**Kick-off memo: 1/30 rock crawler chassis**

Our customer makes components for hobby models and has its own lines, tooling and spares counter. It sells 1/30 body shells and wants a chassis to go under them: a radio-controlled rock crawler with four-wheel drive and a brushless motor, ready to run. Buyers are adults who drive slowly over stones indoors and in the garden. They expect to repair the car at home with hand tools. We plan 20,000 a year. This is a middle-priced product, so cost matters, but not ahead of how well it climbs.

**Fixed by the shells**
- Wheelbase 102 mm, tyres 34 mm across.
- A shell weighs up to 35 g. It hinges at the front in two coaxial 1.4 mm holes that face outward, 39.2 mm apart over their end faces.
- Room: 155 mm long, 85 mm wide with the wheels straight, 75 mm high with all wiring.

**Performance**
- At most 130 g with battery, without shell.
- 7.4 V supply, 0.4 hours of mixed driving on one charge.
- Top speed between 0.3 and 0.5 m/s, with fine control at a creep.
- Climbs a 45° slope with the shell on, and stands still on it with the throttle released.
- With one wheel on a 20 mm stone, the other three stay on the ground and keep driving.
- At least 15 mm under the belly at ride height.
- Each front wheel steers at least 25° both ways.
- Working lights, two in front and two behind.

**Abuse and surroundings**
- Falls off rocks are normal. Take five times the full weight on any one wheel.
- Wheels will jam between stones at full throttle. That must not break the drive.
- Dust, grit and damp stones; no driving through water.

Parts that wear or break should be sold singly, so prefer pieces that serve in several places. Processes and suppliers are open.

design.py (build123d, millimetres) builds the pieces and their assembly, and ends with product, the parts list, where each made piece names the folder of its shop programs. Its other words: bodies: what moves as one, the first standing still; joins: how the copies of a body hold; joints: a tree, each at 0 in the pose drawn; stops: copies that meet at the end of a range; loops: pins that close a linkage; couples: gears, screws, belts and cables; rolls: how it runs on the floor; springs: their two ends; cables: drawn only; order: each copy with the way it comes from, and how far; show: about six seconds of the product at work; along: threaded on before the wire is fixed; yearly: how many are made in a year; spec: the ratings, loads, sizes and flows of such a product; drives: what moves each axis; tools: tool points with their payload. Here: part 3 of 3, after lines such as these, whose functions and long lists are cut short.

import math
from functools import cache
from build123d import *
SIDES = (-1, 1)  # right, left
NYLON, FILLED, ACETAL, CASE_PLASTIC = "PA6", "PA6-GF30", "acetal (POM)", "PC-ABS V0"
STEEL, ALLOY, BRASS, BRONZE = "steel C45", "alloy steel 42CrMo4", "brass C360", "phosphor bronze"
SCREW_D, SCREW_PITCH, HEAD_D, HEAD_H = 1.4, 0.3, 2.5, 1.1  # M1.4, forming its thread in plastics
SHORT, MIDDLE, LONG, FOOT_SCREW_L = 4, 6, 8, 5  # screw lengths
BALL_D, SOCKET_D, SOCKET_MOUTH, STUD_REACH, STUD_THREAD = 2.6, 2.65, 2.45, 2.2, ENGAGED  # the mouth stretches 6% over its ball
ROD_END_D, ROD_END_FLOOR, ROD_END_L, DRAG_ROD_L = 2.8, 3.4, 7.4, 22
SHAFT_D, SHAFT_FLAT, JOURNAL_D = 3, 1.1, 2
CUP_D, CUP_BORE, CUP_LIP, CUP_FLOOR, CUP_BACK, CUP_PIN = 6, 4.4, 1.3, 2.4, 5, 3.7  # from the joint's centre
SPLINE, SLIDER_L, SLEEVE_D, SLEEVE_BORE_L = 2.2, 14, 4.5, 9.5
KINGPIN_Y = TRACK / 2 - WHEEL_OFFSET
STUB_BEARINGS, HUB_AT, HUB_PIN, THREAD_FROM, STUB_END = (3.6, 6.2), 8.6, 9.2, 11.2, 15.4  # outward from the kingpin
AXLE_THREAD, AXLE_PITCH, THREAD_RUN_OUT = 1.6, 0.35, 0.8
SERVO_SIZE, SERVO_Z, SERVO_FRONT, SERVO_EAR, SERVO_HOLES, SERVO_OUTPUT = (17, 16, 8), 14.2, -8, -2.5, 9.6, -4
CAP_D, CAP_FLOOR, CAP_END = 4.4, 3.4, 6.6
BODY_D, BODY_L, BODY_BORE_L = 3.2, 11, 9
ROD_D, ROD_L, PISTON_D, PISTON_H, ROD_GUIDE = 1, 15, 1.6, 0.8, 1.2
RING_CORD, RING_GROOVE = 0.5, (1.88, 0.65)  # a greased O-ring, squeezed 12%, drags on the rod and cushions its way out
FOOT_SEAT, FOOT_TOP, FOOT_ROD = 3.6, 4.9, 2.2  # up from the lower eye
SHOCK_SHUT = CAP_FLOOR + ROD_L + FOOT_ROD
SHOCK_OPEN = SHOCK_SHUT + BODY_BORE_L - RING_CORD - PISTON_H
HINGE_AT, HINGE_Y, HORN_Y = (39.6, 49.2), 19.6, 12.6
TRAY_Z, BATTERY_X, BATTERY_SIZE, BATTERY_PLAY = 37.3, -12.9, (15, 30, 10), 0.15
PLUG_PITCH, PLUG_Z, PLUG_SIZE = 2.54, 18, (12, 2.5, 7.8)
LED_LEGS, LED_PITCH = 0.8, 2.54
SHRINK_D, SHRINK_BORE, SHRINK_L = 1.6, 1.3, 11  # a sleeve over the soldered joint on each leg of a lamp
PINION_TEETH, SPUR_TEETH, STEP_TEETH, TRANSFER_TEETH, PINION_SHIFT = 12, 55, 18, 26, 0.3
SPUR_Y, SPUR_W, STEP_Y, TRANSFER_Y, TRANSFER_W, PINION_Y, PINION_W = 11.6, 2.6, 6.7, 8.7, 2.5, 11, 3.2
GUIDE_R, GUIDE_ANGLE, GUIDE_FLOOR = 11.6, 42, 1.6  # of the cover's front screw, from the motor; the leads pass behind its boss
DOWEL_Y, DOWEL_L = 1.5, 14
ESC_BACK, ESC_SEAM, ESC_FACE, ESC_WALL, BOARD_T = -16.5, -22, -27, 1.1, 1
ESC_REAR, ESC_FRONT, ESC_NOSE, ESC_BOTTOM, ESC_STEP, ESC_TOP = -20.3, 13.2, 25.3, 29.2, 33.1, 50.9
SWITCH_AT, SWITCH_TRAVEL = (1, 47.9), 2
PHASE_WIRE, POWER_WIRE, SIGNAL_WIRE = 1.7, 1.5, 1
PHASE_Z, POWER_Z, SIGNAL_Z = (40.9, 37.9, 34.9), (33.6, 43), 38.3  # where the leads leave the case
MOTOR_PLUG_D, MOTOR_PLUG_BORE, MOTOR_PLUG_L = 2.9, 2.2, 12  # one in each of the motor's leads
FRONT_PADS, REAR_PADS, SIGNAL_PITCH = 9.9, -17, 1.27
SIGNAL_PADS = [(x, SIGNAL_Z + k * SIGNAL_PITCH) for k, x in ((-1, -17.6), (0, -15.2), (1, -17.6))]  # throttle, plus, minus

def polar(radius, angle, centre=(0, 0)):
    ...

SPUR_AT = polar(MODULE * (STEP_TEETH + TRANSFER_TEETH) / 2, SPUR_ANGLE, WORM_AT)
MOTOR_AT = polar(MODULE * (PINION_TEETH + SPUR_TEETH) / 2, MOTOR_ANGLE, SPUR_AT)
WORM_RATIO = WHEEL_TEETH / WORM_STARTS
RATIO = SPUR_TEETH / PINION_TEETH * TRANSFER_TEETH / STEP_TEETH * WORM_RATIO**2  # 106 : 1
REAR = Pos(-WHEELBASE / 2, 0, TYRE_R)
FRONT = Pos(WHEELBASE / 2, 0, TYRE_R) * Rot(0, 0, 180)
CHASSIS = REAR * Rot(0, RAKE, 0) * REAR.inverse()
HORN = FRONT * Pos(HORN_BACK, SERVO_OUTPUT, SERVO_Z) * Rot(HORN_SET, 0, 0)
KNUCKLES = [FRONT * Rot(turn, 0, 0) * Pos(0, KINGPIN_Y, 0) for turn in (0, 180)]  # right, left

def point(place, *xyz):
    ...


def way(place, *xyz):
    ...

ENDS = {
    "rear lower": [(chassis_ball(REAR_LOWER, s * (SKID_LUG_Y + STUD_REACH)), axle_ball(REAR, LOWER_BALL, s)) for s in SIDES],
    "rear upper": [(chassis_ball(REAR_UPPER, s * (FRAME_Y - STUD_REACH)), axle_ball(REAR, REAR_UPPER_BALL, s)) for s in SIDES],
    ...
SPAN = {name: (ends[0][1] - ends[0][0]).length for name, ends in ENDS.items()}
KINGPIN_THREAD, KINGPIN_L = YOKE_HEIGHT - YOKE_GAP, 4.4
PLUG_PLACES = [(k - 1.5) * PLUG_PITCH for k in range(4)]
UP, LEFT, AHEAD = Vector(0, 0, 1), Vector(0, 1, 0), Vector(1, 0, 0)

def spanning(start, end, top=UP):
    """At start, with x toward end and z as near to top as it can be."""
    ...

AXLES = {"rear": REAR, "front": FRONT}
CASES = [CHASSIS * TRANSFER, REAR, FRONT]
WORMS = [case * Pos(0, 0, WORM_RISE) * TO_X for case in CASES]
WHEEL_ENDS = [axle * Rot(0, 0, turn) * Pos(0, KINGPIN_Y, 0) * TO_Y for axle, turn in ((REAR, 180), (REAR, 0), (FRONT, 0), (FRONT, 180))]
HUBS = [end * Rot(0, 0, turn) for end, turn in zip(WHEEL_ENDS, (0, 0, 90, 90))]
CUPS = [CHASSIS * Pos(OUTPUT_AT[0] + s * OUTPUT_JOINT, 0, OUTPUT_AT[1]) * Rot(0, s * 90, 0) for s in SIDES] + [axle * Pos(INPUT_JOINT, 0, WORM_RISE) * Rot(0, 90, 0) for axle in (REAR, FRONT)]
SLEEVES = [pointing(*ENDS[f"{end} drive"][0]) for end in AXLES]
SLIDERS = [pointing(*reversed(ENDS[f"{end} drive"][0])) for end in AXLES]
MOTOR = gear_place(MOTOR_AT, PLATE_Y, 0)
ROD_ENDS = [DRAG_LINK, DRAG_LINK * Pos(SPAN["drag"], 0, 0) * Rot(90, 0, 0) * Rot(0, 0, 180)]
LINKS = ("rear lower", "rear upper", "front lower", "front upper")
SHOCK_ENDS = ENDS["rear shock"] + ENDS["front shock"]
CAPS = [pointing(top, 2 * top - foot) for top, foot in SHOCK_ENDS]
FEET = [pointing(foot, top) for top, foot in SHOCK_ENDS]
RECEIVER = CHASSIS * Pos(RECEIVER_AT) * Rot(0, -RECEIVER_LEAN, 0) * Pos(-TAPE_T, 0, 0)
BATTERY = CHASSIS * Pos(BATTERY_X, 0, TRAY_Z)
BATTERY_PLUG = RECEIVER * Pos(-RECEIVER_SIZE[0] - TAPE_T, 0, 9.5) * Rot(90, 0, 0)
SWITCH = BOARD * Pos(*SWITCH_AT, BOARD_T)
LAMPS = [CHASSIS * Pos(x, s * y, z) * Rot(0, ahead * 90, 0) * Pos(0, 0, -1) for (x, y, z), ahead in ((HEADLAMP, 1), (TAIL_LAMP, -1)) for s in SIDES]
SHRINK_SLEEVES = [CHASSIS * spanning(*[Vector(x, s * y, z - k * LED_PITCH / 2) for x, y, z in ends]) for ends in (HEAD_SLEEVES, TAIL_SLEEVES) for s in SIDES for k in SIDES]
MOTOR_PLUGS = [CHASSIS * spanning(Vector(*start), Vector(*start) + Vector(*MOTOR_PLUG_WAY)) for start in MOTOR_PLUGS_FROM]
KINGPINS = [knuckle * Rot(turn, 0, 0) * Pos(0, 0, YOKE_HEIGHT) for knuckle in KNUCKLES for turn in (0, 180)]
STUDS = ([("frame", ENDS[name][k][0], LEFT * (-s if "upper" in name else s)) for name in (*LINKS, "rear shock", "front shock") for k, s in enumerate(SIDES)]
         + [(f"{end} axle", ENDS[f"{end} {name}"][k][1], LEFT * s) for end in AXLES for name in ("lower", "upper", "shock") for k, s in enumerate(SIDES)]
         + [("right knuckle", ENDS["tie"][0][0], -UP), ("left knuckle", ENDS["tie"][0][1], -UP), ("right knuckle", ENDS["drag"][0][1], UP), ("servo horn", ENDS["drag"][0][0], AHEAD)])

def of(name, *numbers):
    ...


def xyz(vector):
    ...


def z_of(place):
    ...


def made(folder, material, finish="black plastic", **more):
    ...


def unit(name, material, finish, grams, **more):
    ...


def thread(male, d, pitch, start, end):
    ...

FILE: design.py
def screw(length, finish="blackened steel", head="button head", pitch=-SCREW_PITCH):
    kind = "thread-forming screw" if pitch < 0 else "screw, thread lock,"
    return unit(f"{head} {kind} M1.4 x {length}, hexagon socket", "steel", finish, round(0.03 + 0.011 * length, 2), threads=[thread(True, SCREW_D, pitch, (0, 0, 0), (0, 0, -length))])


def wheel_thread(z, s=1):
    return thread(True, AXLE_THREAD, AXLE_PITCH, (0, 0, s * (z + STUB_END)), (0, 0, s * (z + THREAD_FROM + THREAD_RUN_OUT)))


MOTOR_NAME = "brushless outrunner motor 1212, 3500 KV, 7.4 V 4 A, shaft 2"
SERVO_NAME = "hobby servo sub-micro 4 g, analogue with potentiometer, 0.06 N m, 0.12 s, 5 V 0.5 A"
SWITCH_NAME = "slide switch SPDT, surface mount, 6.7 x 2.7, 2 mm travel, 0.3 A"
SPRING_PIN = unit("coiled spring pin ISO 8750 1 x 6", "spring steel", "blackened steel", 0.02)
TAPE = unit("double-sided foam tape 0.5 mm", "foam", "black foam", 0.02)

PIECES = {
    "Skid plate": made("skid_plate", FILLED), "Right frame side": made("right_frame_side", FILLED), "Left frame side": made("left_frame_side", FILLED),
    "Rear bridge": made("rear_bridge", FILLED), "Front bridge": made("front_bridge", FILLED), "Rear carrier": made("rear_carrier", NYLON), "Front carrier": made("front_carrier", NYLON),
    "Battery tray": made("battery_tray", NYLON), "Gear case": made("gear_case", FILLED), "Gear cover": made("gear_cover", FILLED), "Worm cover": made("worm_cover", FILLED),
    "Motor plate": made("motor_plate", FILLED),
    "Pinion": made("pinion", BRASS, "brass"), "Spur gear": made("spur_gear", ACETAL), "Transfer gear": made("transfer_gear", NYLON),
    "Worm": made("worm", STEEL, "steel"), "Worm wheel": made("worm_wheel", BRONZE, "bronze"), "Output shaft": made("output_shaft", ALLOY, "blackened steel"),
    "Drive cup": made("drive_cup", ACETAL), "Joint cross": made("joint_cross", ALLOY, "blackened steel"), "Drive slider": made("drive_slider", FILLED),
    "Rear drive sleeve": made("rear_sleeve", ACETAL), "Front drive sleeve": made("front_sleeve", ACETAL),
    "Rear axle housing": made("rear_housing", FILLED), "Front axle housing": made("front_housing", FILLED), "Knuckle": made("knuckle", FILLED),
    "Rear axle shaft": made("rear_shaft", ALLOY, "blackened steel", threads=[wheel_thread(KINGPIN_Y, s) for s in SIDES]),
    "Front axle shaft": made("front_shaft", ALLOY, "blackened steel"), "Stub axle": made("stub_axle", ALLOY, "blackened steel", threads=[wheel_thread(0)]),
    "Servo horn": made("servo_horn", NYLON), "Tie rod": made("tie_rod", NYLON), "Rod end": made("rod_end", NYLON),
    "Drag link rod": unit(f"threaded rod M1.4 x {DRAG_ROD_L}, thread-forming", "steel", "blackened steel", 0.2, threads=[thread(True, SCREW_D, -SCREW_PITCH, (0, 0, 0), (0, 0, DRAG_ROD_L))]),
    **{f"{name.capitalize()} link": made(name.replace(" ", "_") + "_link", ACETAL) for name in LINKS},
    "Shock cap": made("shock_cap", NYLON), "Shock body": made("shock_body", NYLON), "Shock foot": made("shock_foot", NYLON), "Shock rod": made("shock_rod", "stainless steel 304", "stainless steel"),
    "Shock O-ring": unit(f"O-ring {ROD_D} x {RING_CORD}, silicone 50 Shore A, greased", "silicone", "red silicone", 0.001),
    "Rear spring": made("rear_spring", "spring steel", "blackened steel"), "Front spring": made("front_spring", "spring steel", "blackened steel"),
    "Hub": made("hub", FILLED), "Rim": made("rim", NYLON, "white plastic"), "Tyre": made("tyre", "rubber NR", "black rubber"),
    "Controller case": made("esc_base", CASE_PLASTIC), "Controller lid": made("esc_lid", CASE_PLASTIC), "Controller board": made("esc_board", "FR4", "green"),
    **{name: screw(SHORT) for name in ("Frame screw", "Plate screw", "Case screw", "Servo screw")},
    "Motor screw": screw(MIDDLE), "Cover screw": screw(MIDDLE), "Controller screw": screw(LONG), "Lid screw": screw(LONG, "stainless steel"),
    "Skid screw": screw(FOOT_SCREW_L, head="countersunk"), "Horn screw": screw(SHORT, pitch=SCREW_PITCH),
    "Kingpin screw": unit("button head thread-forming screw M1.4 x 4.4 with dog point", "steel", "blackened steel", 0.06, threads=[thread(True, SCREW_D, -SCREW_PITCH, (0, 0, 0), (0, 0, -KINGPIN_THREAD))]),
    "Ball stud": unit(f"ball stud {BALL_D} mm, thread-forming M1.4 x {STUD_THREAD}, hexagon socket", "steel", "blackened steel", 0.11, threads=[thread(True, SCREW_D, -SCREW_PITCH, (0, 0, 0), (0, 0, -STUD_THREAD))]),
    "Wheel nut": {"bought": "ISO10511 M1.6", "finish": "blackened steel"}, "Spur pin": {"bought": f"ISO2338 {JOURNAL_D}x{DOWEL_L}"},
    "Shaft pin": SPRING_PIN, "Wheel pin": SPRING_PIN, "Joint pin": unit("centre-grooved pin 1 x 6, hardened", "steel", "blackened steel", 0.04),
    **{f"{size} bearing {ring} ring": unit(f"ball bearing {name}, narrow shielded type", "bearing steel", "steel", grams)
       for size, name, masses in (("Small", "MR52 2 x 5 x 2", (0.05, 0.13)), ("Large", "MR63 3 x 6 x 2", (0.07, 0.16))) for ring, grams in zip(("inner", "outer"), masses)},
    **{lamp: unit(f"LED 3 mm {colour}, 5 V with built-in resistor, 12 mA", "epoxy", "clear", 0.1) for lamp, colour in (("Headlamp", "white"), ("Tail lamp", "red"))},
    "Shrink sleeve": unit("heat-shrink tube, polyolefin, 2.4 mm as sold", "polyolefin", "#2e2d31 plastic", 0.02, flexible=True),
    "Motor plug": unit("bullet plug and socket 2 mm, gold-plated, sleeved in heat-shrink tube", "brass in polyolefin", "#2e2d31 plastic", 0.3, flexible=True),
    "Motor base": unit(MOTOR_NAME, "aluminium", "#1d7fe0 anodised", 1.8), "Motor stator": unit(MOTOR_NAME, "copper on silicon steel", "copper", 6),
    "Motor can": unit(MOTOR_NAME, "steel with magnets", "black paint", 6.2), "Motor bell": unit(MOTOR_NAME, "aluminium, steel shaft", "#1d7fe0 anodised", 1.4),
    "Motor lead sleeve": unit(MOTOR_NAME, "polyolefin", "#38363b plastic", 0.2),
    "Servo case": unit(SERVO_NAME, "ABS", "black plastic", 3.8),
    "Servo output": unit(SERVO_NAME, "brass", "brass", 0.3, threads=[thread(False, SCREW_D, SCREW_PITCH, (-2, 0, 0), (2, 0, 0))]),
    "Power switch body": unit(SWITCH_NAME, "PA66", "black plastic", 0.1), "Power switch lever": unit(SWITCH_NAME, "acetal", "grey plastic", 0.01),
    "Receiver": unit("radio receiver 2.4 GHz, 4 channels, 3.5 to 8.4 V", "PC", "#35322a plastic", 4.5),
    "Receiver plug": unit("servo plug, 3 pins, 2.54 mm pitch", "PBT", "#1c1d22 plastic", 0.3), "Receiver tape": TAPE, "Plug tape": TAPE,
    "Battery": unit("lithium polymer battery 2S, 7.4 V 0.16 Ah, with balance lead, protection board and its thermistor", "foil pouch, lithium polymer", "black plastic", 10.5),
    "Battery strap": unit("hook-and-loop strap 4 x 0.6, 100 long", "nylon fabric", "black fabric", 0.2, flexible=True), "Battery plug": unit("plug and socket JST PH, 3 pins, 2 mm pitch", "PA66", "white plastic", 0.4),
}

HANDS = ("right", "left")
SMALL_IN, SMALL_OUT, LARGE_IN, LARGE_OUT = (f"{size} bearing {ring} ring" for size in ("Small", "Large") for ring in ("inner", "outer"))
CORNERS = [f"{end} {hand}" for end in AXLES for hand in HANDS]
SPRINGS = of("Rear spring", 1, 2) + of("Front spring", 1, 2)


def studs_on(body):
    return [f"Ball stud-{n}" for n, stud in enumerate(STUDS, 1) if stud[0] == body]


def wheel(n):
    return [f"{name}-{n}" for name in ("Wheel pin", "Hub", "Rim", "Tyre", "Wheel nut")]


def cross_with_pin(n):
    return [f"Joint pin-{n}", f"Joint cross-{n}"]


def axle_fittings(n):
    return [f"Worm cover-{n}", *of("Case screw", 2 * n - 1, 2 * n), *of(SMALL_OUT, 2 * n - 1, 2 * n), *of(LARGE_OUT, 2 * n - 1, 2 * n)]


BODIES = {
    "frame": ["Skid plate-1"],
    "rotor": ["Motor bell-1", "Motor can-1", "Pinion-1"],
    "spur": ["Spur gear-1"],
    "transfer worm": ["Worm-1", "Transfer gear-1", "Shaft pin-5", *of(SMALL_IN, 1, 2)],
    "output": ["Output shaft-1", "Worm wheel-1", *of("Drive cup", 1, 2), *of("Shaft pin", 1, 2), *of(LARGE_IN, 1, 2)],
    "rear axle": ["Rear axle housing-1", *axle_fittings(2), *of(SMALL_OUT, 7, 8), *studs_on("rear axle")],
    "front axle": ["Front axle housing-1", *axle_fittings(3), *of("Kingpin screw", 1, 2, 3, 4), "Servo case-1", *of("Servo screw", 1, 2), *studs_on("front axle")],
    "rear wheels": ["Rear axle shaft-1", "Worm wheel-2", *of(LARGE_IN, 3, 4), *of(SMALL_IN, 7, 8), *wheel(1), *wheel(2)],
    "front shafts": [*of("Front axle shaft", 1, 2), "Worm wheel-3", *of(LARGE_IN, 5, 6)],
    "servo horn": ["Servo horn-1", "Servo output-1", "Horn screw-1", *studs_on("servo horn")],
    "tie rod": ["Tie rod-1"], "drag link": ["Drag link rod-1", *of("Rod end", 1, 2)], "switch lever": ["Power switch lever-1"],
}
JOINTS, LOOPS, STOPS = [], [], []


def joint(name, kind, on, moves, at, axis, **more):
    JOINTS.append({"name": name, "type": kind, "on": on, "moves": moves, "at": xyz(at), "axis": xyz(axis), **more})


def loop(first, second, at, axis=None):
    LOOPS.append({"between": [first, second], "at": xyz(at), **({"axis": xyz(axis)} if axis else {"type": "ball", "axis": xyz(LEFT)})})


def pin_loop(cross, cup, at, axis):
    """A cross's pin turns in both walls of its cup, and so carries the torque."""
    for s in SIDES:
        loop(cross, cup, at + axis * s * (CUP_D + CUP_BORE) / 4, axis)


joint("motor", "hinge", "frame", "rotor", MOTOR.position, LEFT)
joint("spur", "hinge", "frame", "spur", point(CHASSIS, SPUR_AT[0], SPUR_Y, SPUR_AT[1]), LEFT)
joint("transfer worm", "hinge", "frame", "transfer worm", WORMS[0].position, LEFT)
joint("output", "hinge", "frame", "output", CASES[0].position, z_of(CUPS[1]))
joint("power switch", "slide", "frame", "switch lever", point(SWITCH, 0, 0, 1.6), way(CHASSIS, 1, 0, 0), range=[0, SWITCH_TRAVEL])

for n, end in enumerate(AXLES, 1):
    axle = f"{end} axle"
    # four links: the lower right one leads to the axle, the others close loops; the shocks' stops end their travel
    for level in ("lower", "upper"):
        for k, hand in enumerate(HANDS):
            body, (inner, outer) = f"{end} {level} {hand} link", ENDS[f"{end} {level}"][k]
            BODIES[body] = [f"{end.capitalize()} {level} link-{k + 1}"]
            joint(body, "ball", "frame", body, inner, LEFT)
            if (level, k) == ("lower", 0):
                joint(axle, "ball", body, axle, outer, LEFT)
            else:
                loop(body, axle, outer)
    # the sliding driveshaft with a universal joint at each end
    sleeve, slider = SLEEVES[n - 1], SLIDERS[n - 1]
    BODIES.update({f"{end} worm": [f"Worm-{n + 1}", f"Drive cup-{n + 2}", f"Shaft pin-{n + 2}", *of(SMALL_IN, 2 * n + 1, 2 * n + 2)],
                   f"{end} inner cross": cross_with_pin(n), f"{end} sleeve": [f"{end.capitalize()} drive sleeve-1"], f"{end} slider": [f"Drive slider-{n}"], f"{end} outer cross": cross_with_pin(n + 2)})
    joint(f"{end} worm", "hinge", axle, f"{end} worm", WORMS[n].position, AHEAD)
    joint(f"{end} inner cross", "hinge", "output", f"{end} inner cross", sleeve.position, LEFT)
    joint(f"{end} sleeve", "hinge", f"{end} inner cross", f"{end} sleeve", sleeve.position, way(sleeve, 1, 0, 0))
    # the links, not a stop, keep the slider in its sleeve, and use 0.3 of this range each way
    joint(f"{end} plunge", "slide", f"{end} sleeve", f"{end} slider", point(slider, 0, 0, SLIDER_L - 3), z_of(sleeve), range=[-1.5, 1.5])
    joint(f"{end} outer cross", "hinge", f"{end} slider", f"{end} outer cross", slider.position, way(slider, 1, 0, 0))
    pin_loop(f"{end} outer cross", f"{end} worm", slider.position, LEFT)

for n, corner in enumerate(CORNERS, 1):
    (top, foot), span = SHOCK_ENDS[n - 1], SPAN[f"{corner.split()[0]} shock"]
    BODIES.update({f"{corner} shock": [f"Shock cap-{n}", f"Shock body-{n}", f"Shock O-ring-{n}", SPRINGS[n - 1]], f"{corner} rod": [f"Shock rod-{n}", f"Shock foot-{n}"]})
    joint(f"{corner} shock", "ball", "frame", f"{corner} shock", top, LEFT)
    joint(f"{corner} travel", "slide", f"{corner} shock", f"{corner} rod", point(CAPS[n - 1], 0, 0, -CAP_FLOOR - BODY_BORE_L), z_of(CAPS[n - 1]), range=[round(span - SHOCK_OPEN, 2), round(span - SHOCK_SHUT, 2)])
    STOPS += [{"joint": f"{corner} travel", "at": end, "between": [f"Shock rod-{n}", f"Shock {part}-{n}"]} for end, part in zip(JOINTS[-1]["range"], ("O-ring", "cap"))]
    loop(f"{corner} rod", f"{corner.split()[0]} axle", foot)

joint("rear wheels", "hinge", "rear axle", "rear wheels", REAR.position, LEFT)
joint("front shafts", "hinge", "front axle", "front shafts", FRONT.position, LEFT)
joint("steering", "hinge", "front axle", "servo horn", HORN.position, AHEAD, range=[-45, 45])
for n, hand in enumerate(HANDS, 1):
    centre = KNUCKLES[n - 1].position
    BODIES.update({f"{hand} knuckle": [f"Knuckle-{n}", *of(SMALL_OUT, 8 + n, 10 + n), *studs_on(f"{hand} knuckle")], f"{hand} steering cross": cross_with_pin(4 + n),
                   f"{hand} front wheel": [f"Stub axle-{n}", *of(SMALL_IN, 8 + n, 10 + n), *wheel(2 + n)]})
    joint(f"{hand} kingpin", "hinge", "front axle", f"{hand} knuckle", centre, UP)
    joint(f"{hand} front wheel", "hinge", f"{hand} knuckle", f"{hand} front wheel", point(WHEEL_ENDS[n + 1], 0, 0, STUB_BEARINGS[1]), LEFT)
    joint(f"{hand} steering cross", "hinge", "front shafts", f"{hand} steering cross", centre, UP)
    pin_loop(f"{hand} steering cross", f"{hand} front wheel", centre, AHEAD)
joint("drag link", "ball", "servo horn", "drag link", ENDS["drag"][0][0], AHEAD)
loop("drag link", "right knuckle", ENDS["drag"][0][1])
joint("tie rod", "ball", "right knuckle", "tie rod", ENDS["tie"][0][0], UP)
loop("tie rod", "left knuckle", ENDS["tie"][0][1])

COUPLES = [
    {"follows": "transfer worm", "drive": "output", "ratio": WORM_RATIO, "between": ["Worm-1", "Worm wheel-1"]},
    {"follows": "spur", "drive": "transfer worm", "ratio": -TRANSFER_TEETH / STEP_TEETH, "between": ["Spur gear-1", "Transfer gear-1"]},
    {"follows": "motor", "drive": "spur", "ratio": -SPUR_TEETH / PINION_TEETH, "between": ["Pinion-1", "Spur gear-1"]},
    {"follows": "rear wheels", "drive": "rear worm", "ratio": -1 / WORM_RATIO, "between": ["Worm wheel-2", "Worm-2"]},
    {"follows": "front shafts", "drive": "front worm", "ratio": -1 / WORM_RATIO, "between": ["Worm wheel-3", "Worm-3"]},
]

JOINS = [
    ["Pinion-1", "Motor bell-1", "press"], ["Shaft pin-5", "Worm-1", "press"], ["Transfer gear-1", "Shaft pin-5", "snap"], ["Power switch body-1", "Controller board-1", "solder"],
    *[[f"Shaft pin-{n}", shaft, "press"] for n, shaft in enumerate(("Output shaft-1", "Output shaft-1", "Worm-2", "Worm-3"), 1)],
    *[[*cross_with_pin(n), "press"] for n in range(1, 7)],
    *[[f"Wheel pin-{n}", shaft, "press"] for n, shaft in enumerate(of("Rear axle shaft", 1, 1) + of("Stub axle", 1, 2), 1)],
    *[[f"{a}-{n}", f"{b}-{n}", how] for n in (1, 2, 3, 4) for a, b, how in (("Tyre", "Rim", "glue"), ("Shock cap", "Shock body", "weld"), ("Shock rod", "Shock foot", "press"))],  # ultrasonic weld; the rod's tip is knurled
    *[[f"{lamp}-{n}", f"{end} carrier-1", "glue"] for lamp, end in (("Headlamp", "Front"), ("Tail lamp", "Rear")) for n in (1, 2)],
    ["Receiver tape-1", "Battery tray-1", "glue"], ["Receiver-1", "Receiver tape-1", "glue"], ["Plug tape-1", "Receiver-1", "glue"], ["Battery plug-1", "Plug tape-1", "glue"],
    *[[plug, "Receiver-1", "press"] for plug in of("Receiver plug", 1, 2, 3)],  # their sprung contacts hold them, and they pull out by hand
]


def put(copies, direction=None, travel=15, **more):
    step = {"put": [copies] if isinstance(copies, str) else copies, **more}
    return {**step, "from": xyz(direction), "travel": travel} if direction else step


def group(name, *steps):
    return {"group": name, "steps": list(steps)}


def bearing(size, n):
    return [f"{size} bearing inner ring-{n}", f"{size} bearing outer ring-{n}"]


def fit_studs(*numbers):
    return [put(f"Ball stud-{n}", STUDS[n - 1][2], 30) for n in numbers]

def fill_case(n):
    """Bearings, worm set and cover go into a case's open side; the set is packed with 0.05 g of lithium grease with PTFE, NLGI 2."""
    out = way(CASES[n - 1], -1, 0, 0)
    return [put(bearing("Small", 2 * n - 1), out), put(bearing("Large", 2 * n - 1), out), put(bearing("Large", 2 * n), out),
            group(f"worm set {n}", put(f"Worm-{n}"), put(f"Worm wheel-{n}", way(CASES[n - 1], 0, 0, -1), 5)), put(f"@worm set {n}", out, 20),
            put(bearing("Small", 2 * n), out), put(f"Worm cover-{n}", out), put(of("Case screw", 2 * n - 1, 2 * n), out)]


def fit_cup(n):
    return [put(f"Drive cup-{n}", z_of(CUPS[n - 1])), put(f"Shaft pin-{n}", -LEFT, 25)]


def fit_yoke(n, piece, place):
    return [group(f"yoke {n}", put(piece), put(f"Joint cross-{n}", way(place, 1, 0, 0), 6)), put(f"@yoke {n}", z_of(CUPS[n - 1])), put(f"Joint pin-{n}", -LEFT, 25)]


def front_corner(n):
    out = z_of(WHEEL_ENDS[n + 1])
    return [group(f"steering joint {n}", put(f"Front axle shaft-{n}"), put(f"Joint cross-{4 + n}", UP, 6), put(f"Stub axle-{n}", out), put(f"Joint pin-{4 + n}", AHEAD)),
            put(f"@steering joint {n}", out, 30),
            group(f"knuckle {n}", put(f"Knuckle-{n}"), put(bearing("Small", 10 + n), -out), put(bearing("Small", 8 + n), out)),
            put(f"@knuckle {n}", out, 25), *[put(f"Kingpin screw-{k}", z_of(KINGPINS[k - 1])) for k in (2 * n - 1, 2 * n)]]


def fit_link(name, n):
    """Its eyes snap on along their own axis."""
    out, axis = LEFT * SIDES[n - 1], way(spanning(*ENDS[name][n - 1]), 0, 1, 0)
    return put(f"{name.capitalize()} link-{n}", path=[xyz(axis * math.copysign(2.2, axis.dot(out))), xyz(out * 40)])


def shock(n):
    along, out = z_of(CAPS[n - 1]), LEFT * SIDES[(n - 1) % 2]
    return [group(f"shock {n}", put(f"Shock body-{n}"), put(f"Shock O-ring-{n}", along), put(f"Shock rod-{n}", along, 20), put(f"Shock cap-{n}", along), put(SPRINGS[n - 1], -along, 20), put(f"Shock foot-{n}", -along)),
            put(f"@shock {n}", path=[xyz(out * 2.2), xyz(out * 3 - AHEAD * math.copysign(5, CAPS[n - 1].position.X)), xyz(out * 30)])]


def fit_wheel(n):
    out = z_of(HUBS[n - 1])
    return [put(f"Wheel pin-{n}", way(HUBS[n - 1], 1, 0, 0), 10), put(f"Hub-{n}", out),
            group(f"wheel {n}", put(f"Rim-{n}"), put(f"Tyre-{n}", -out, 15)), put(f"@wheel {n}", out, 20), put(f"Wheel nut-{n}", out)]


CHASSIS_UP, CHASSIS_AHEAD = way(CHASSIS, 0, 0, 1), way(CHASSIS, 1, 0, 0)
ORDER = [
    put("Skid plate-1"), *fit_studs(1, 2, 5, 6),
    group("gearbox", put("Gear case-1"), *fill_case(1), put("Output shaft-1", CHASSIS_AHEAD, 20),
          put("Shaft pin-5", -CHASSIS_AHEAD), put("Motor plate-1", LEFT), put(of("Plate screw", 1, 2, 3), LEFT), put("Spur pin-1", LEFT, 20), put("Transfer gear-1", LEFT),
          put("Spur gear-1", LEFT), put("Gear cover-1", LEFT), put(of("Cover screw", 1, 2), LEFT), *fit_cup(1), *fit_cup(2),
          *fit_yoke(1, "Rear drive sleeve-1", SLEEVES[0]), *fit_yoke(2, "Front drive sleeve-1", SLEEVES[1])),
    put("@gearbox", CHASSIS_UP, 30), put(of("Skid screw", 1, 2), -CHASSIS_UP),
    group("rear axle", put("Rear axle housing-1"), *fill_case(2), put("Rear axle shaft-1", -LEFT, 80), put(bearing("Small", 7), -LEFT), put(bearing("Small", 8), LEFT),
          *fit_studs(*range(13, 19)), *fit_cup(3), *fit_yoke(3, "Drive slider-1", SLIDERS[0])),
    put("@rear axle", z_of(SLEEVES[0]), 25),
    group("front axle", put("Front axle housing-1"), *fill_case(3), *fit_studs(*range(19, 25)), *front_corner(1), *front_corner(2), *fit_studs(25, 26), *fit_cup(4), *fit_yoke(4, "Drive slider-2", SLIDERS[1]),
          put("Tie rod-1", -UP), put(["Servo case-1", "Servo output-1"], AHEAD, 20), put(of("Servo screw", 1, 2), AHEAD), put("Servo horn-1", AHEAD), put("Horn screw-1", AHEAD), *fit_studs(28),
          group("drag link", put("Drag link rod-1"), *[put(f"Rod end-{n}", way(place, -1, 0, 0)) for n, place in enumerate(ROD_ENDS, 1)]), put("@drag link", AHEAD), *fit_studs(27)),
    put("@front axle", z_of(SLEEVES[1]), 25),
    *[fit_link(name, k) for name in LINKS for k in (1, 2)],
    group("left side", put("Left frame side-1"), *fit_studs(4, 8)), put("@left side", LEFT, 40), put(of("Frame screw", 11, 12), LEFT),
    *[put(f"{name}-1", path=[xyz(-LEFT * 2), xyz(CHASSIS_UP * 30)]) for name in ("Rear carrier", "Rear bridge", "Battery tray", "Front bridge", "Front carrier")],
    put(of("Frame screw", *range(6, 11)), LEFT), group("right side", put("Right frame side-1"), *fit_studs(3, 7)), put("@right side", -LEFT, 40), put(of("Frame screw", *range(1, 6)), -LEFT),
    put(of("Headlamp", 1, 2), -CHASSIS_AHEAD, 6), put(of("Tail lamp", 1, 2), CHASSIS_AHEAD, 6), put(of("Shrink sleeve", *range(1, 9)), in_place="threaded"),
    *fit_studs(9, 10, 11, 12), *[step for n in (1, 2, 3, 4) for step in shock(n)],
    put("Battery-1", CHASSIS_UP, 20), put("Battery strap-1", in_place="wound"),
    # Motor and controller come singly, and plugs in the three leads join them
    group("motor", put([f"Motor {part}-1" for part in ("base", "stator", "can", "bell", "lead sleeve")]), put("Pinion-1", LEFT)), put("@motor", -LEFT, 35), put(of("Motor screw", 1, 2), -LEFT, 30),
    put("Controller case-1", -LEFT), put(of("Controller screw", 1, 2), -LEFT),
    group("board", put("Controller board-1"), put(["Power switch body-1", "Power switch lever-1"], -LEFT)), put("@board", -LEFT), put("Controller lid-1", -LEFT), put(of("Lid screw", 1, 2, 3), -LEFT),
    put(of("Motor plug", 1, 2, 3), in_place="threaded"),
    group("receiver", put("Receiver-1"), put("Receiver tape-1", way(RECEIVER, 1, 0, 0)), *[put(plug, way(RECEIVER, 1, 0, 0)) for plug in of("Receiver plug", 1, 2, 3)],
          put("Plug tape-1", way(RECEIVER, -1, 0, 0)), put("Battery plug-1", way(RECEIVER, -1, 0, 0))),
    put("@receiver", z_of(RECEIVER), 30),
    *[step for n in (1, 2, 3, 4) for step in fit_wheel(n)],
]

# Rails and leads
# - 7.4 V, 2.1 A at the drives' peak: battery with its protection board, battery plug, red and black lead, controller pads J1 and J2. The plug's middle pin is the cells' tap,
#   for the balance charger. The slide switch cuts the gate driver and the cell divider and stops the converter, which leaves a few microamperes.
# - Motor: the controller's three half bridges, pads J3 to J5, three black leads with a bullet plug in each. The shunt's amplifier lets the firmware hold 1.6 A, the output's peak torque, and pulls the
#   timer's break input at about 4 A. It has no sensor and no brake. The transistors bear 25 A, but the copper and the leads are sized for 5 A
# - 5.2 V, 0.6 A of the converter's 2 A: pads J6 to J8, the black, red and white lead to the receiver's throttle socket, which sends the pulse back.
# - Steering servo, 0.5 A: the receiver's steering socket, brown, red and orange lead, over the gearbox and through its guide, with a slack loop at the axle.
# - Four lamps, 12 mA each, in parallel: a spare socket of the receiver, through the same guide to the left headlamp and straight back to the left tail lamp, and from there to the right ones.
BLACK, RED, WHITE = "black silicone", "#f0452a silicone", "white silicone"
LAMP_WIRE, FEED_WIRE, SERVO_WIRE = 0.6, 0.7, 0.9
PAD_Y = ESC_SEAM - PHASE_WIRE / 2 - 0.1


def cable(d, finish, *points, on_axle=0):
    """A smooth lead through points in the chassis' coordinates; the last ones may ride on the front axle."""
    spots = [point(CHASSIS, *p) for p in points]
    legs = [(b - a).normalized() for a, b in zip(spots, spots[1:])]
    ways = [legs[0], legs[0], *[(a + b).normalized() for a, b in zip(legs[1:], legs[2:-1])], legs[-1], legs[-1]]
    return {"d": d, "finish": finish, "through": [["front axle" if k >= len(spots) - on_axle else "frame", xyz(p), xyz(w)] for k, (p, w) in enumerate(zip(spots, ways))]}


def local(place, *xyz):
    return point(CHASSIS.inverse() * place, *xyz)


def from_plug(n, pin):
    """The first two points of a lead in a receiver plug."""
    return [local(RECEIVER, PLUG_SIZE[0] + x, PLUG_PLACES[n], PLUG_Z + pin * PLUG_PITCH) for x in (0.5, 1.2)]


def to_battery_plug(pin, side_of):
    return [local(BATTERY_PLUG, -2.3, 2 * pin, z) for z in ((8, 7) if side_of < 0 else (-4, -3))]


def core(k, *route):
    """Core k of a flat lead; each point of the route is followed by the step from core to core."""
    return [Vector(p) + Vector(step) * k for p, step in route]


def lamp_route(n, k, *route, beside=0):
    """From leg k of lamp n through its sleeve; the route beyond is given for the left side. Two wires lie beside each other in a left lamp's sleeve."""
    legs = [local(LAMPS[n], k * LED_PITCH / 2, 0, -z) for z in (LED_LEGS, LED_LEGS + 0.1)]
    lower = legs[0].Z < local(LAMPS[n], 0, 0, 0).Z
    inside = [local(SHRINK_SLEEVES[2 * n + lower], x, y, 0) for x, y in ((0.8, 0), (4, beside), (SHRINK_L - 1, beside), (SHRINK_L, beside))]
    return legs + inside + [Vector(x, SIDES[n % 2] * y, z) + Vector(0.2, 0, -0.35) * SIDES[lower] for x, y, z in route]


def in_guide(radius, y):
    x, z = polar(radius, GUIDE_ANGLE, MOTOR_AT)
    return (x, y, z)


def through_plug(n):
    """A motor lead's points at both ends and in the middle of its plug."""
    return [local(MOTOR_PLUGS[n], MOTOR_PLUG_L * k / 2, 0, 0) for k in (0, 1, 2)]


PHASE_ROUTES = [
    [(19.4, -22.2, 43), (22.6, -20.6, 48.6), *through_plug(0), (10.8, -7.4, 66.6), (6.8, -1.6, 65.4), (7.6, 2.2, 60.4)],
    [(21, -22.8, 40.6), (25, -21.8, 47.4), *through_plug(1), (13.4, -7.6, 65), (9.6, -2.2, 64.6), (9.3, 1.7, 60.6)],
    [(22.4, -23.2, 38), (28.9, -21.5, 45), *through_plug(2), (12.8, -5, 63.3), (11.3, 0.4, 61.3)],
]
SLEEVE_MOUTH = [(10.9, 54.5), (12.3, 55.5), (13.7, 56.5)]
THROTTLE_ROUTE = [((-3, -3.2, 55.4), (1.1, 0, 1.4)), ((-2.2, -8.4, 51.4), (1.1, -0.2, 0.3)), ((-8, -12.8, 49.6), (0.3, -1.05, 0)), ((-18, -13.8, 49.4), (0, -1.1, 0)),
                  ((-25.4, -15.4, 45.6), (0, -0.6, 0.95)), ((-28, -19.2, 41.2), (0, -0.2, 1.1)), ((-25, -22.5, 38.6), (0, 0, 1.2))]
SERVO_INLET = -5.4  # beside the middle of its case, away from the motor's can
SERVO_ROUTE = [((-4.6, 0.8, 55.2), (1, 0.2, 1.3)), ((-2, 3, 51), (0.2, 1, 0.3)), *[(p, LEFT) for p in (
    (2.6, 6.4, 50), (9, 7.1, 51.7), (15.4, 7.1, 52), (21, 7.5, 52.7), (25.4, 8.4, 50.6), in_guide(8.1, 8.7), (31.8, 8.7, 45.3), (34.6, 8.3, 43), (34.6, 7, 37.4), (35.2, 6, 33.2), (38, 5.5, 33.4))]]
FEED_ROUTE = [(26.1, 7.9, 51.5), in_guide(9.2, 8), (32, 8, 46.4), (35.2, 7.7, 47.4), (38.6, 7.8, 49.1), (42, 8.6, 49.4)]
HEAD_LINK = [(46.6, 15.8, 48.2), (45.2, 11.6, 49.1), (42.6, 7.2, 49.2), (38.4, 5.4, 48.8), (35.6, 4.8, 46), (34.2, 2.4, 41.8)]
TAIL_LINK = [(-51.4, 14.8, 45.7), (-51, 9.6, 45.9), (-51.4, 4, 45.5)]
BESIDE = LAMP_WIRE / 2
COIL_FROM, COIL_TO, COIL_R, COIL_TURNS = (0.6, 6.3, 54.6), (20.4, 6.3, 57.8), 2, 9
COIL = [point(Location(Plane(COIL_FROM, LEFT, Vector(COIL_TO) - Vector(COIL_FROM))), *polar(COIL_R, 90 - 45 * k), math.dist(COIL_FROM, COIL_TO) * k / 8 / COIL_TURNS) for k in range(8 * COIL_TURNS + 1)]

CABLES = [
    *[cable(PHASE_WIRE, BLACK, (FRONT_PADS, PAD_Y, z), (ESC_FRONT + 0.4, PAD_Y, z), *route, (x - 0.6, 2.6, height + 0.8), (x, 2.6, height)) for z, route, (x, height) in zip(PHASE_Z, PHASE_ROUTES, SLEEVE_MOUTH)],
    cable(POWER_WIRE, RED, (REAR_PADS, PAD_Y, POWER_Z[0]), (ESC_REAR - 0.2, PAD_Y, POWER_Z[0]), (-25.6, -23.4, 35.6), (-30.6, -21.4, 40.6), (-32.4, -15, 43.2), *to_battery_plug(-1, -1)),
    cable(POWER_WIRE, BLACK, (REAR_PADS, PAD_Y, POWER_Z[1]), (ESC_REAR - 0.2, PAD_Y, POWER_Z[1]), (-27.6, -22.6, 43.8), (-32.6, -16.6, 46.6), *to_battery_plug(1, -1)),
    *[cable(SIGNAL_WIRE, colour, *to_battery_plug(k, 1)[::-1], *core(k, ((-32.4, 10.4, 45.6), (0, 0, 1.2)), *[(p, (0, 0, 1.1)) for p in ((-27.6, 18.4, 43.8), (-20.6, 21.6, 43), (-17, 18.4, 42.6))]),
            *[local(BATTERY, -3.6, BATTERY_SIZE[1] / 2 + y, 5.2 + 1.1 * k) for y in (0.6, 0)]) for k, colour in ((-1, RED), (0, WHITE), (1, BLACK))],
    *[cable(SIGNAL_WIRE, colour, *from_plug(1, k), *core(k, *THROTTLE_ROUTE), *[(x, PAD_Y + 0.3, SIGNAL_PADS[k + 1][1]) for x in (ESC_REAR - 0.2, SIGNAL_PADS[k + 1][0])]) for k, colour in ((-1, WHITE), (0, RED), (1, BLACK))],
    *[cable(SERVO_WIRE, colour, *from_plug(2, k), *core(k, *SERVO_ROUTE), *[local(FRONT, SERVO_FRONT + SERVO_SIZE[0] + x, SERVO_INLET - k, SERVO_Z) for x in (1, 0)], on_axle=2)
      for k, colour in ((-1, "#f0a030 silicone"), (0, RED), (1, "#3a2418 silicone"))],
    cable(FEED_WIRE, BLACK, *from_plug(3, 1), (-4.4, 2.8, 58.4), (-0.4, 5.4, 57.2), *COIL[1:], (22, 8.6, 58.6), (24.2, 8.9, 55), *[Vector(p) + LEFT for p in FEED_ROUTE], (44.2, 12.6, 50.2), (45.8, 16.4, 49.1), *lamp_route(1, -1, beside=-BESIDE)[::-1]),
    cable(FEED_WIRE, WHITE, *from_plug(3, 0), (-4, 4.8, 54.4), (-1, 6.6, 51.8), (3.4, 7.4, 51.3), (9, 7.6, 52.6), (15.4, 7.6, 53), (21.2, 7.7, 53.6), *FEED_ROUTE, (44.4, 12.2, 49.2), (46, 16.4, 47.6), *lamp_route(1, 1, beside=-BESIDE)[::-1]),
    *[cable(LAMP_WIRE, colour, *lamp_route(0, k, *HEAD_LINK), *lamp_route(1, k, *HEAD_LINK, beside=BESIDE)[::-1]) for k, colour in ((-1, BLACK), (1, RED))],
    *[cable(LAMP_WIRE, colour, *from_plug(3, (k + 1) // 2), *core(k, ((-6.2, 5.6, 56.4), (0, 0, 0.9)), ((-7.4, 10, 54.4), (0, 0, 0.5)), ((-14, 12, 50.4), (0, 0, 0.35)), ((-26, 12.6, 48.8), (0, 0, 0.35)), ((-35, 15.2, 47.4), (0, 0, 0.35)), ((-48, 16.6, 45.2), (0, 0, 0.5))),
            *lamp_route(3, k, beside=BESIDE)[::-1]) for k, colour in ((-1, RED), (1, BLACK))],
    *[cable(LAMP_WIRE, colour, *lamp_route(2, k, *TAIL_LINK), *lamp_route(3, k, *TAIL_LINK, beside=-BESIDE)[::-1]) for k, colour in ((-1, RED), (1, BLACK))],
]


def pose(output, steering=0, strokes=(0, 0, 0, 0)):
    return {"output": output, "steering": steering, **{f"{corner} travel": stroke for corner, stroke in zip(CORNERS, strokes)}}


product = {
    "name": "1/30 radio-controlled rock crawler chassis, four-wheel drive, brushless",
    "yearly": 20000,
    "pieces": PIECES, "bodies": BODIES, "joins": JOINS, "joints": JOINTS, "stops": STOPS, "loops": LOOPS, "couples": COUPLES, "order": ORDER, "cables": CABLES,
    "springs": [{"copy": spring, "from": [f"{corner} shock", xyz(point(cap, 0, 0, -CAP_END))], "to": [f"{corner} rod", xyz(point(foot, 0, 0, FOOT_SEAT))]}
                for spring, corner, cap, foot in zip(SPRINGS, CORNERS, CAPS, FEET)],
    "rolls": {"along": [1, 0, 0], "wheels": [["rear wheels", "Tyre-1"], ["rear wheels", "Tyre-2"]], "driven_by": "rear wheels"},  # the front tyres roll and drive too
    "drives": [{"joint": "output", "by": ["Motor stator-1", "Motor can-1"], "rated": 0.03, "peak": 0.06, "speed": round(3500 * 7.4 * 6 * WORM_RATIO / RATIO)},
               {"joint": "steering", "by": ["Servo case-1", "Servo output-1"], "rated": 0.02, "peak": 0.06, "speed": 500}],
    "tools": [{"on": "Front bridge-1", "at": xyz(point(CHASSIS, HINGE_AT[0], 0, HINGE_AT[1])), "payload_kg": 0.035}],  # the body shell
    "show": [{"move": pose(-720), "seconds": 1.6, "steady": True}, {"move": pose(-720, 45), "seconds": 0.5}, {"move": pose(-720, -45), "seconds": 0.8},
             {"move": pose(-720, -45, (1, 3.3, 2.5, 0.8)), "seconds": 0.7}, {"move": pose(-720, 45, (3.3, 1, 0.8, 2.5)), "seconds": 1}, {"move": pose(-720), "seconds": 0.4},
             {"light": True, "move": pose(-1260), "seconds": 1.2, "steady": True}],
    "spec": {"grams": 110, "size": [138, 75, None], "volts": 7.4, "run_hours": 0.4},
}
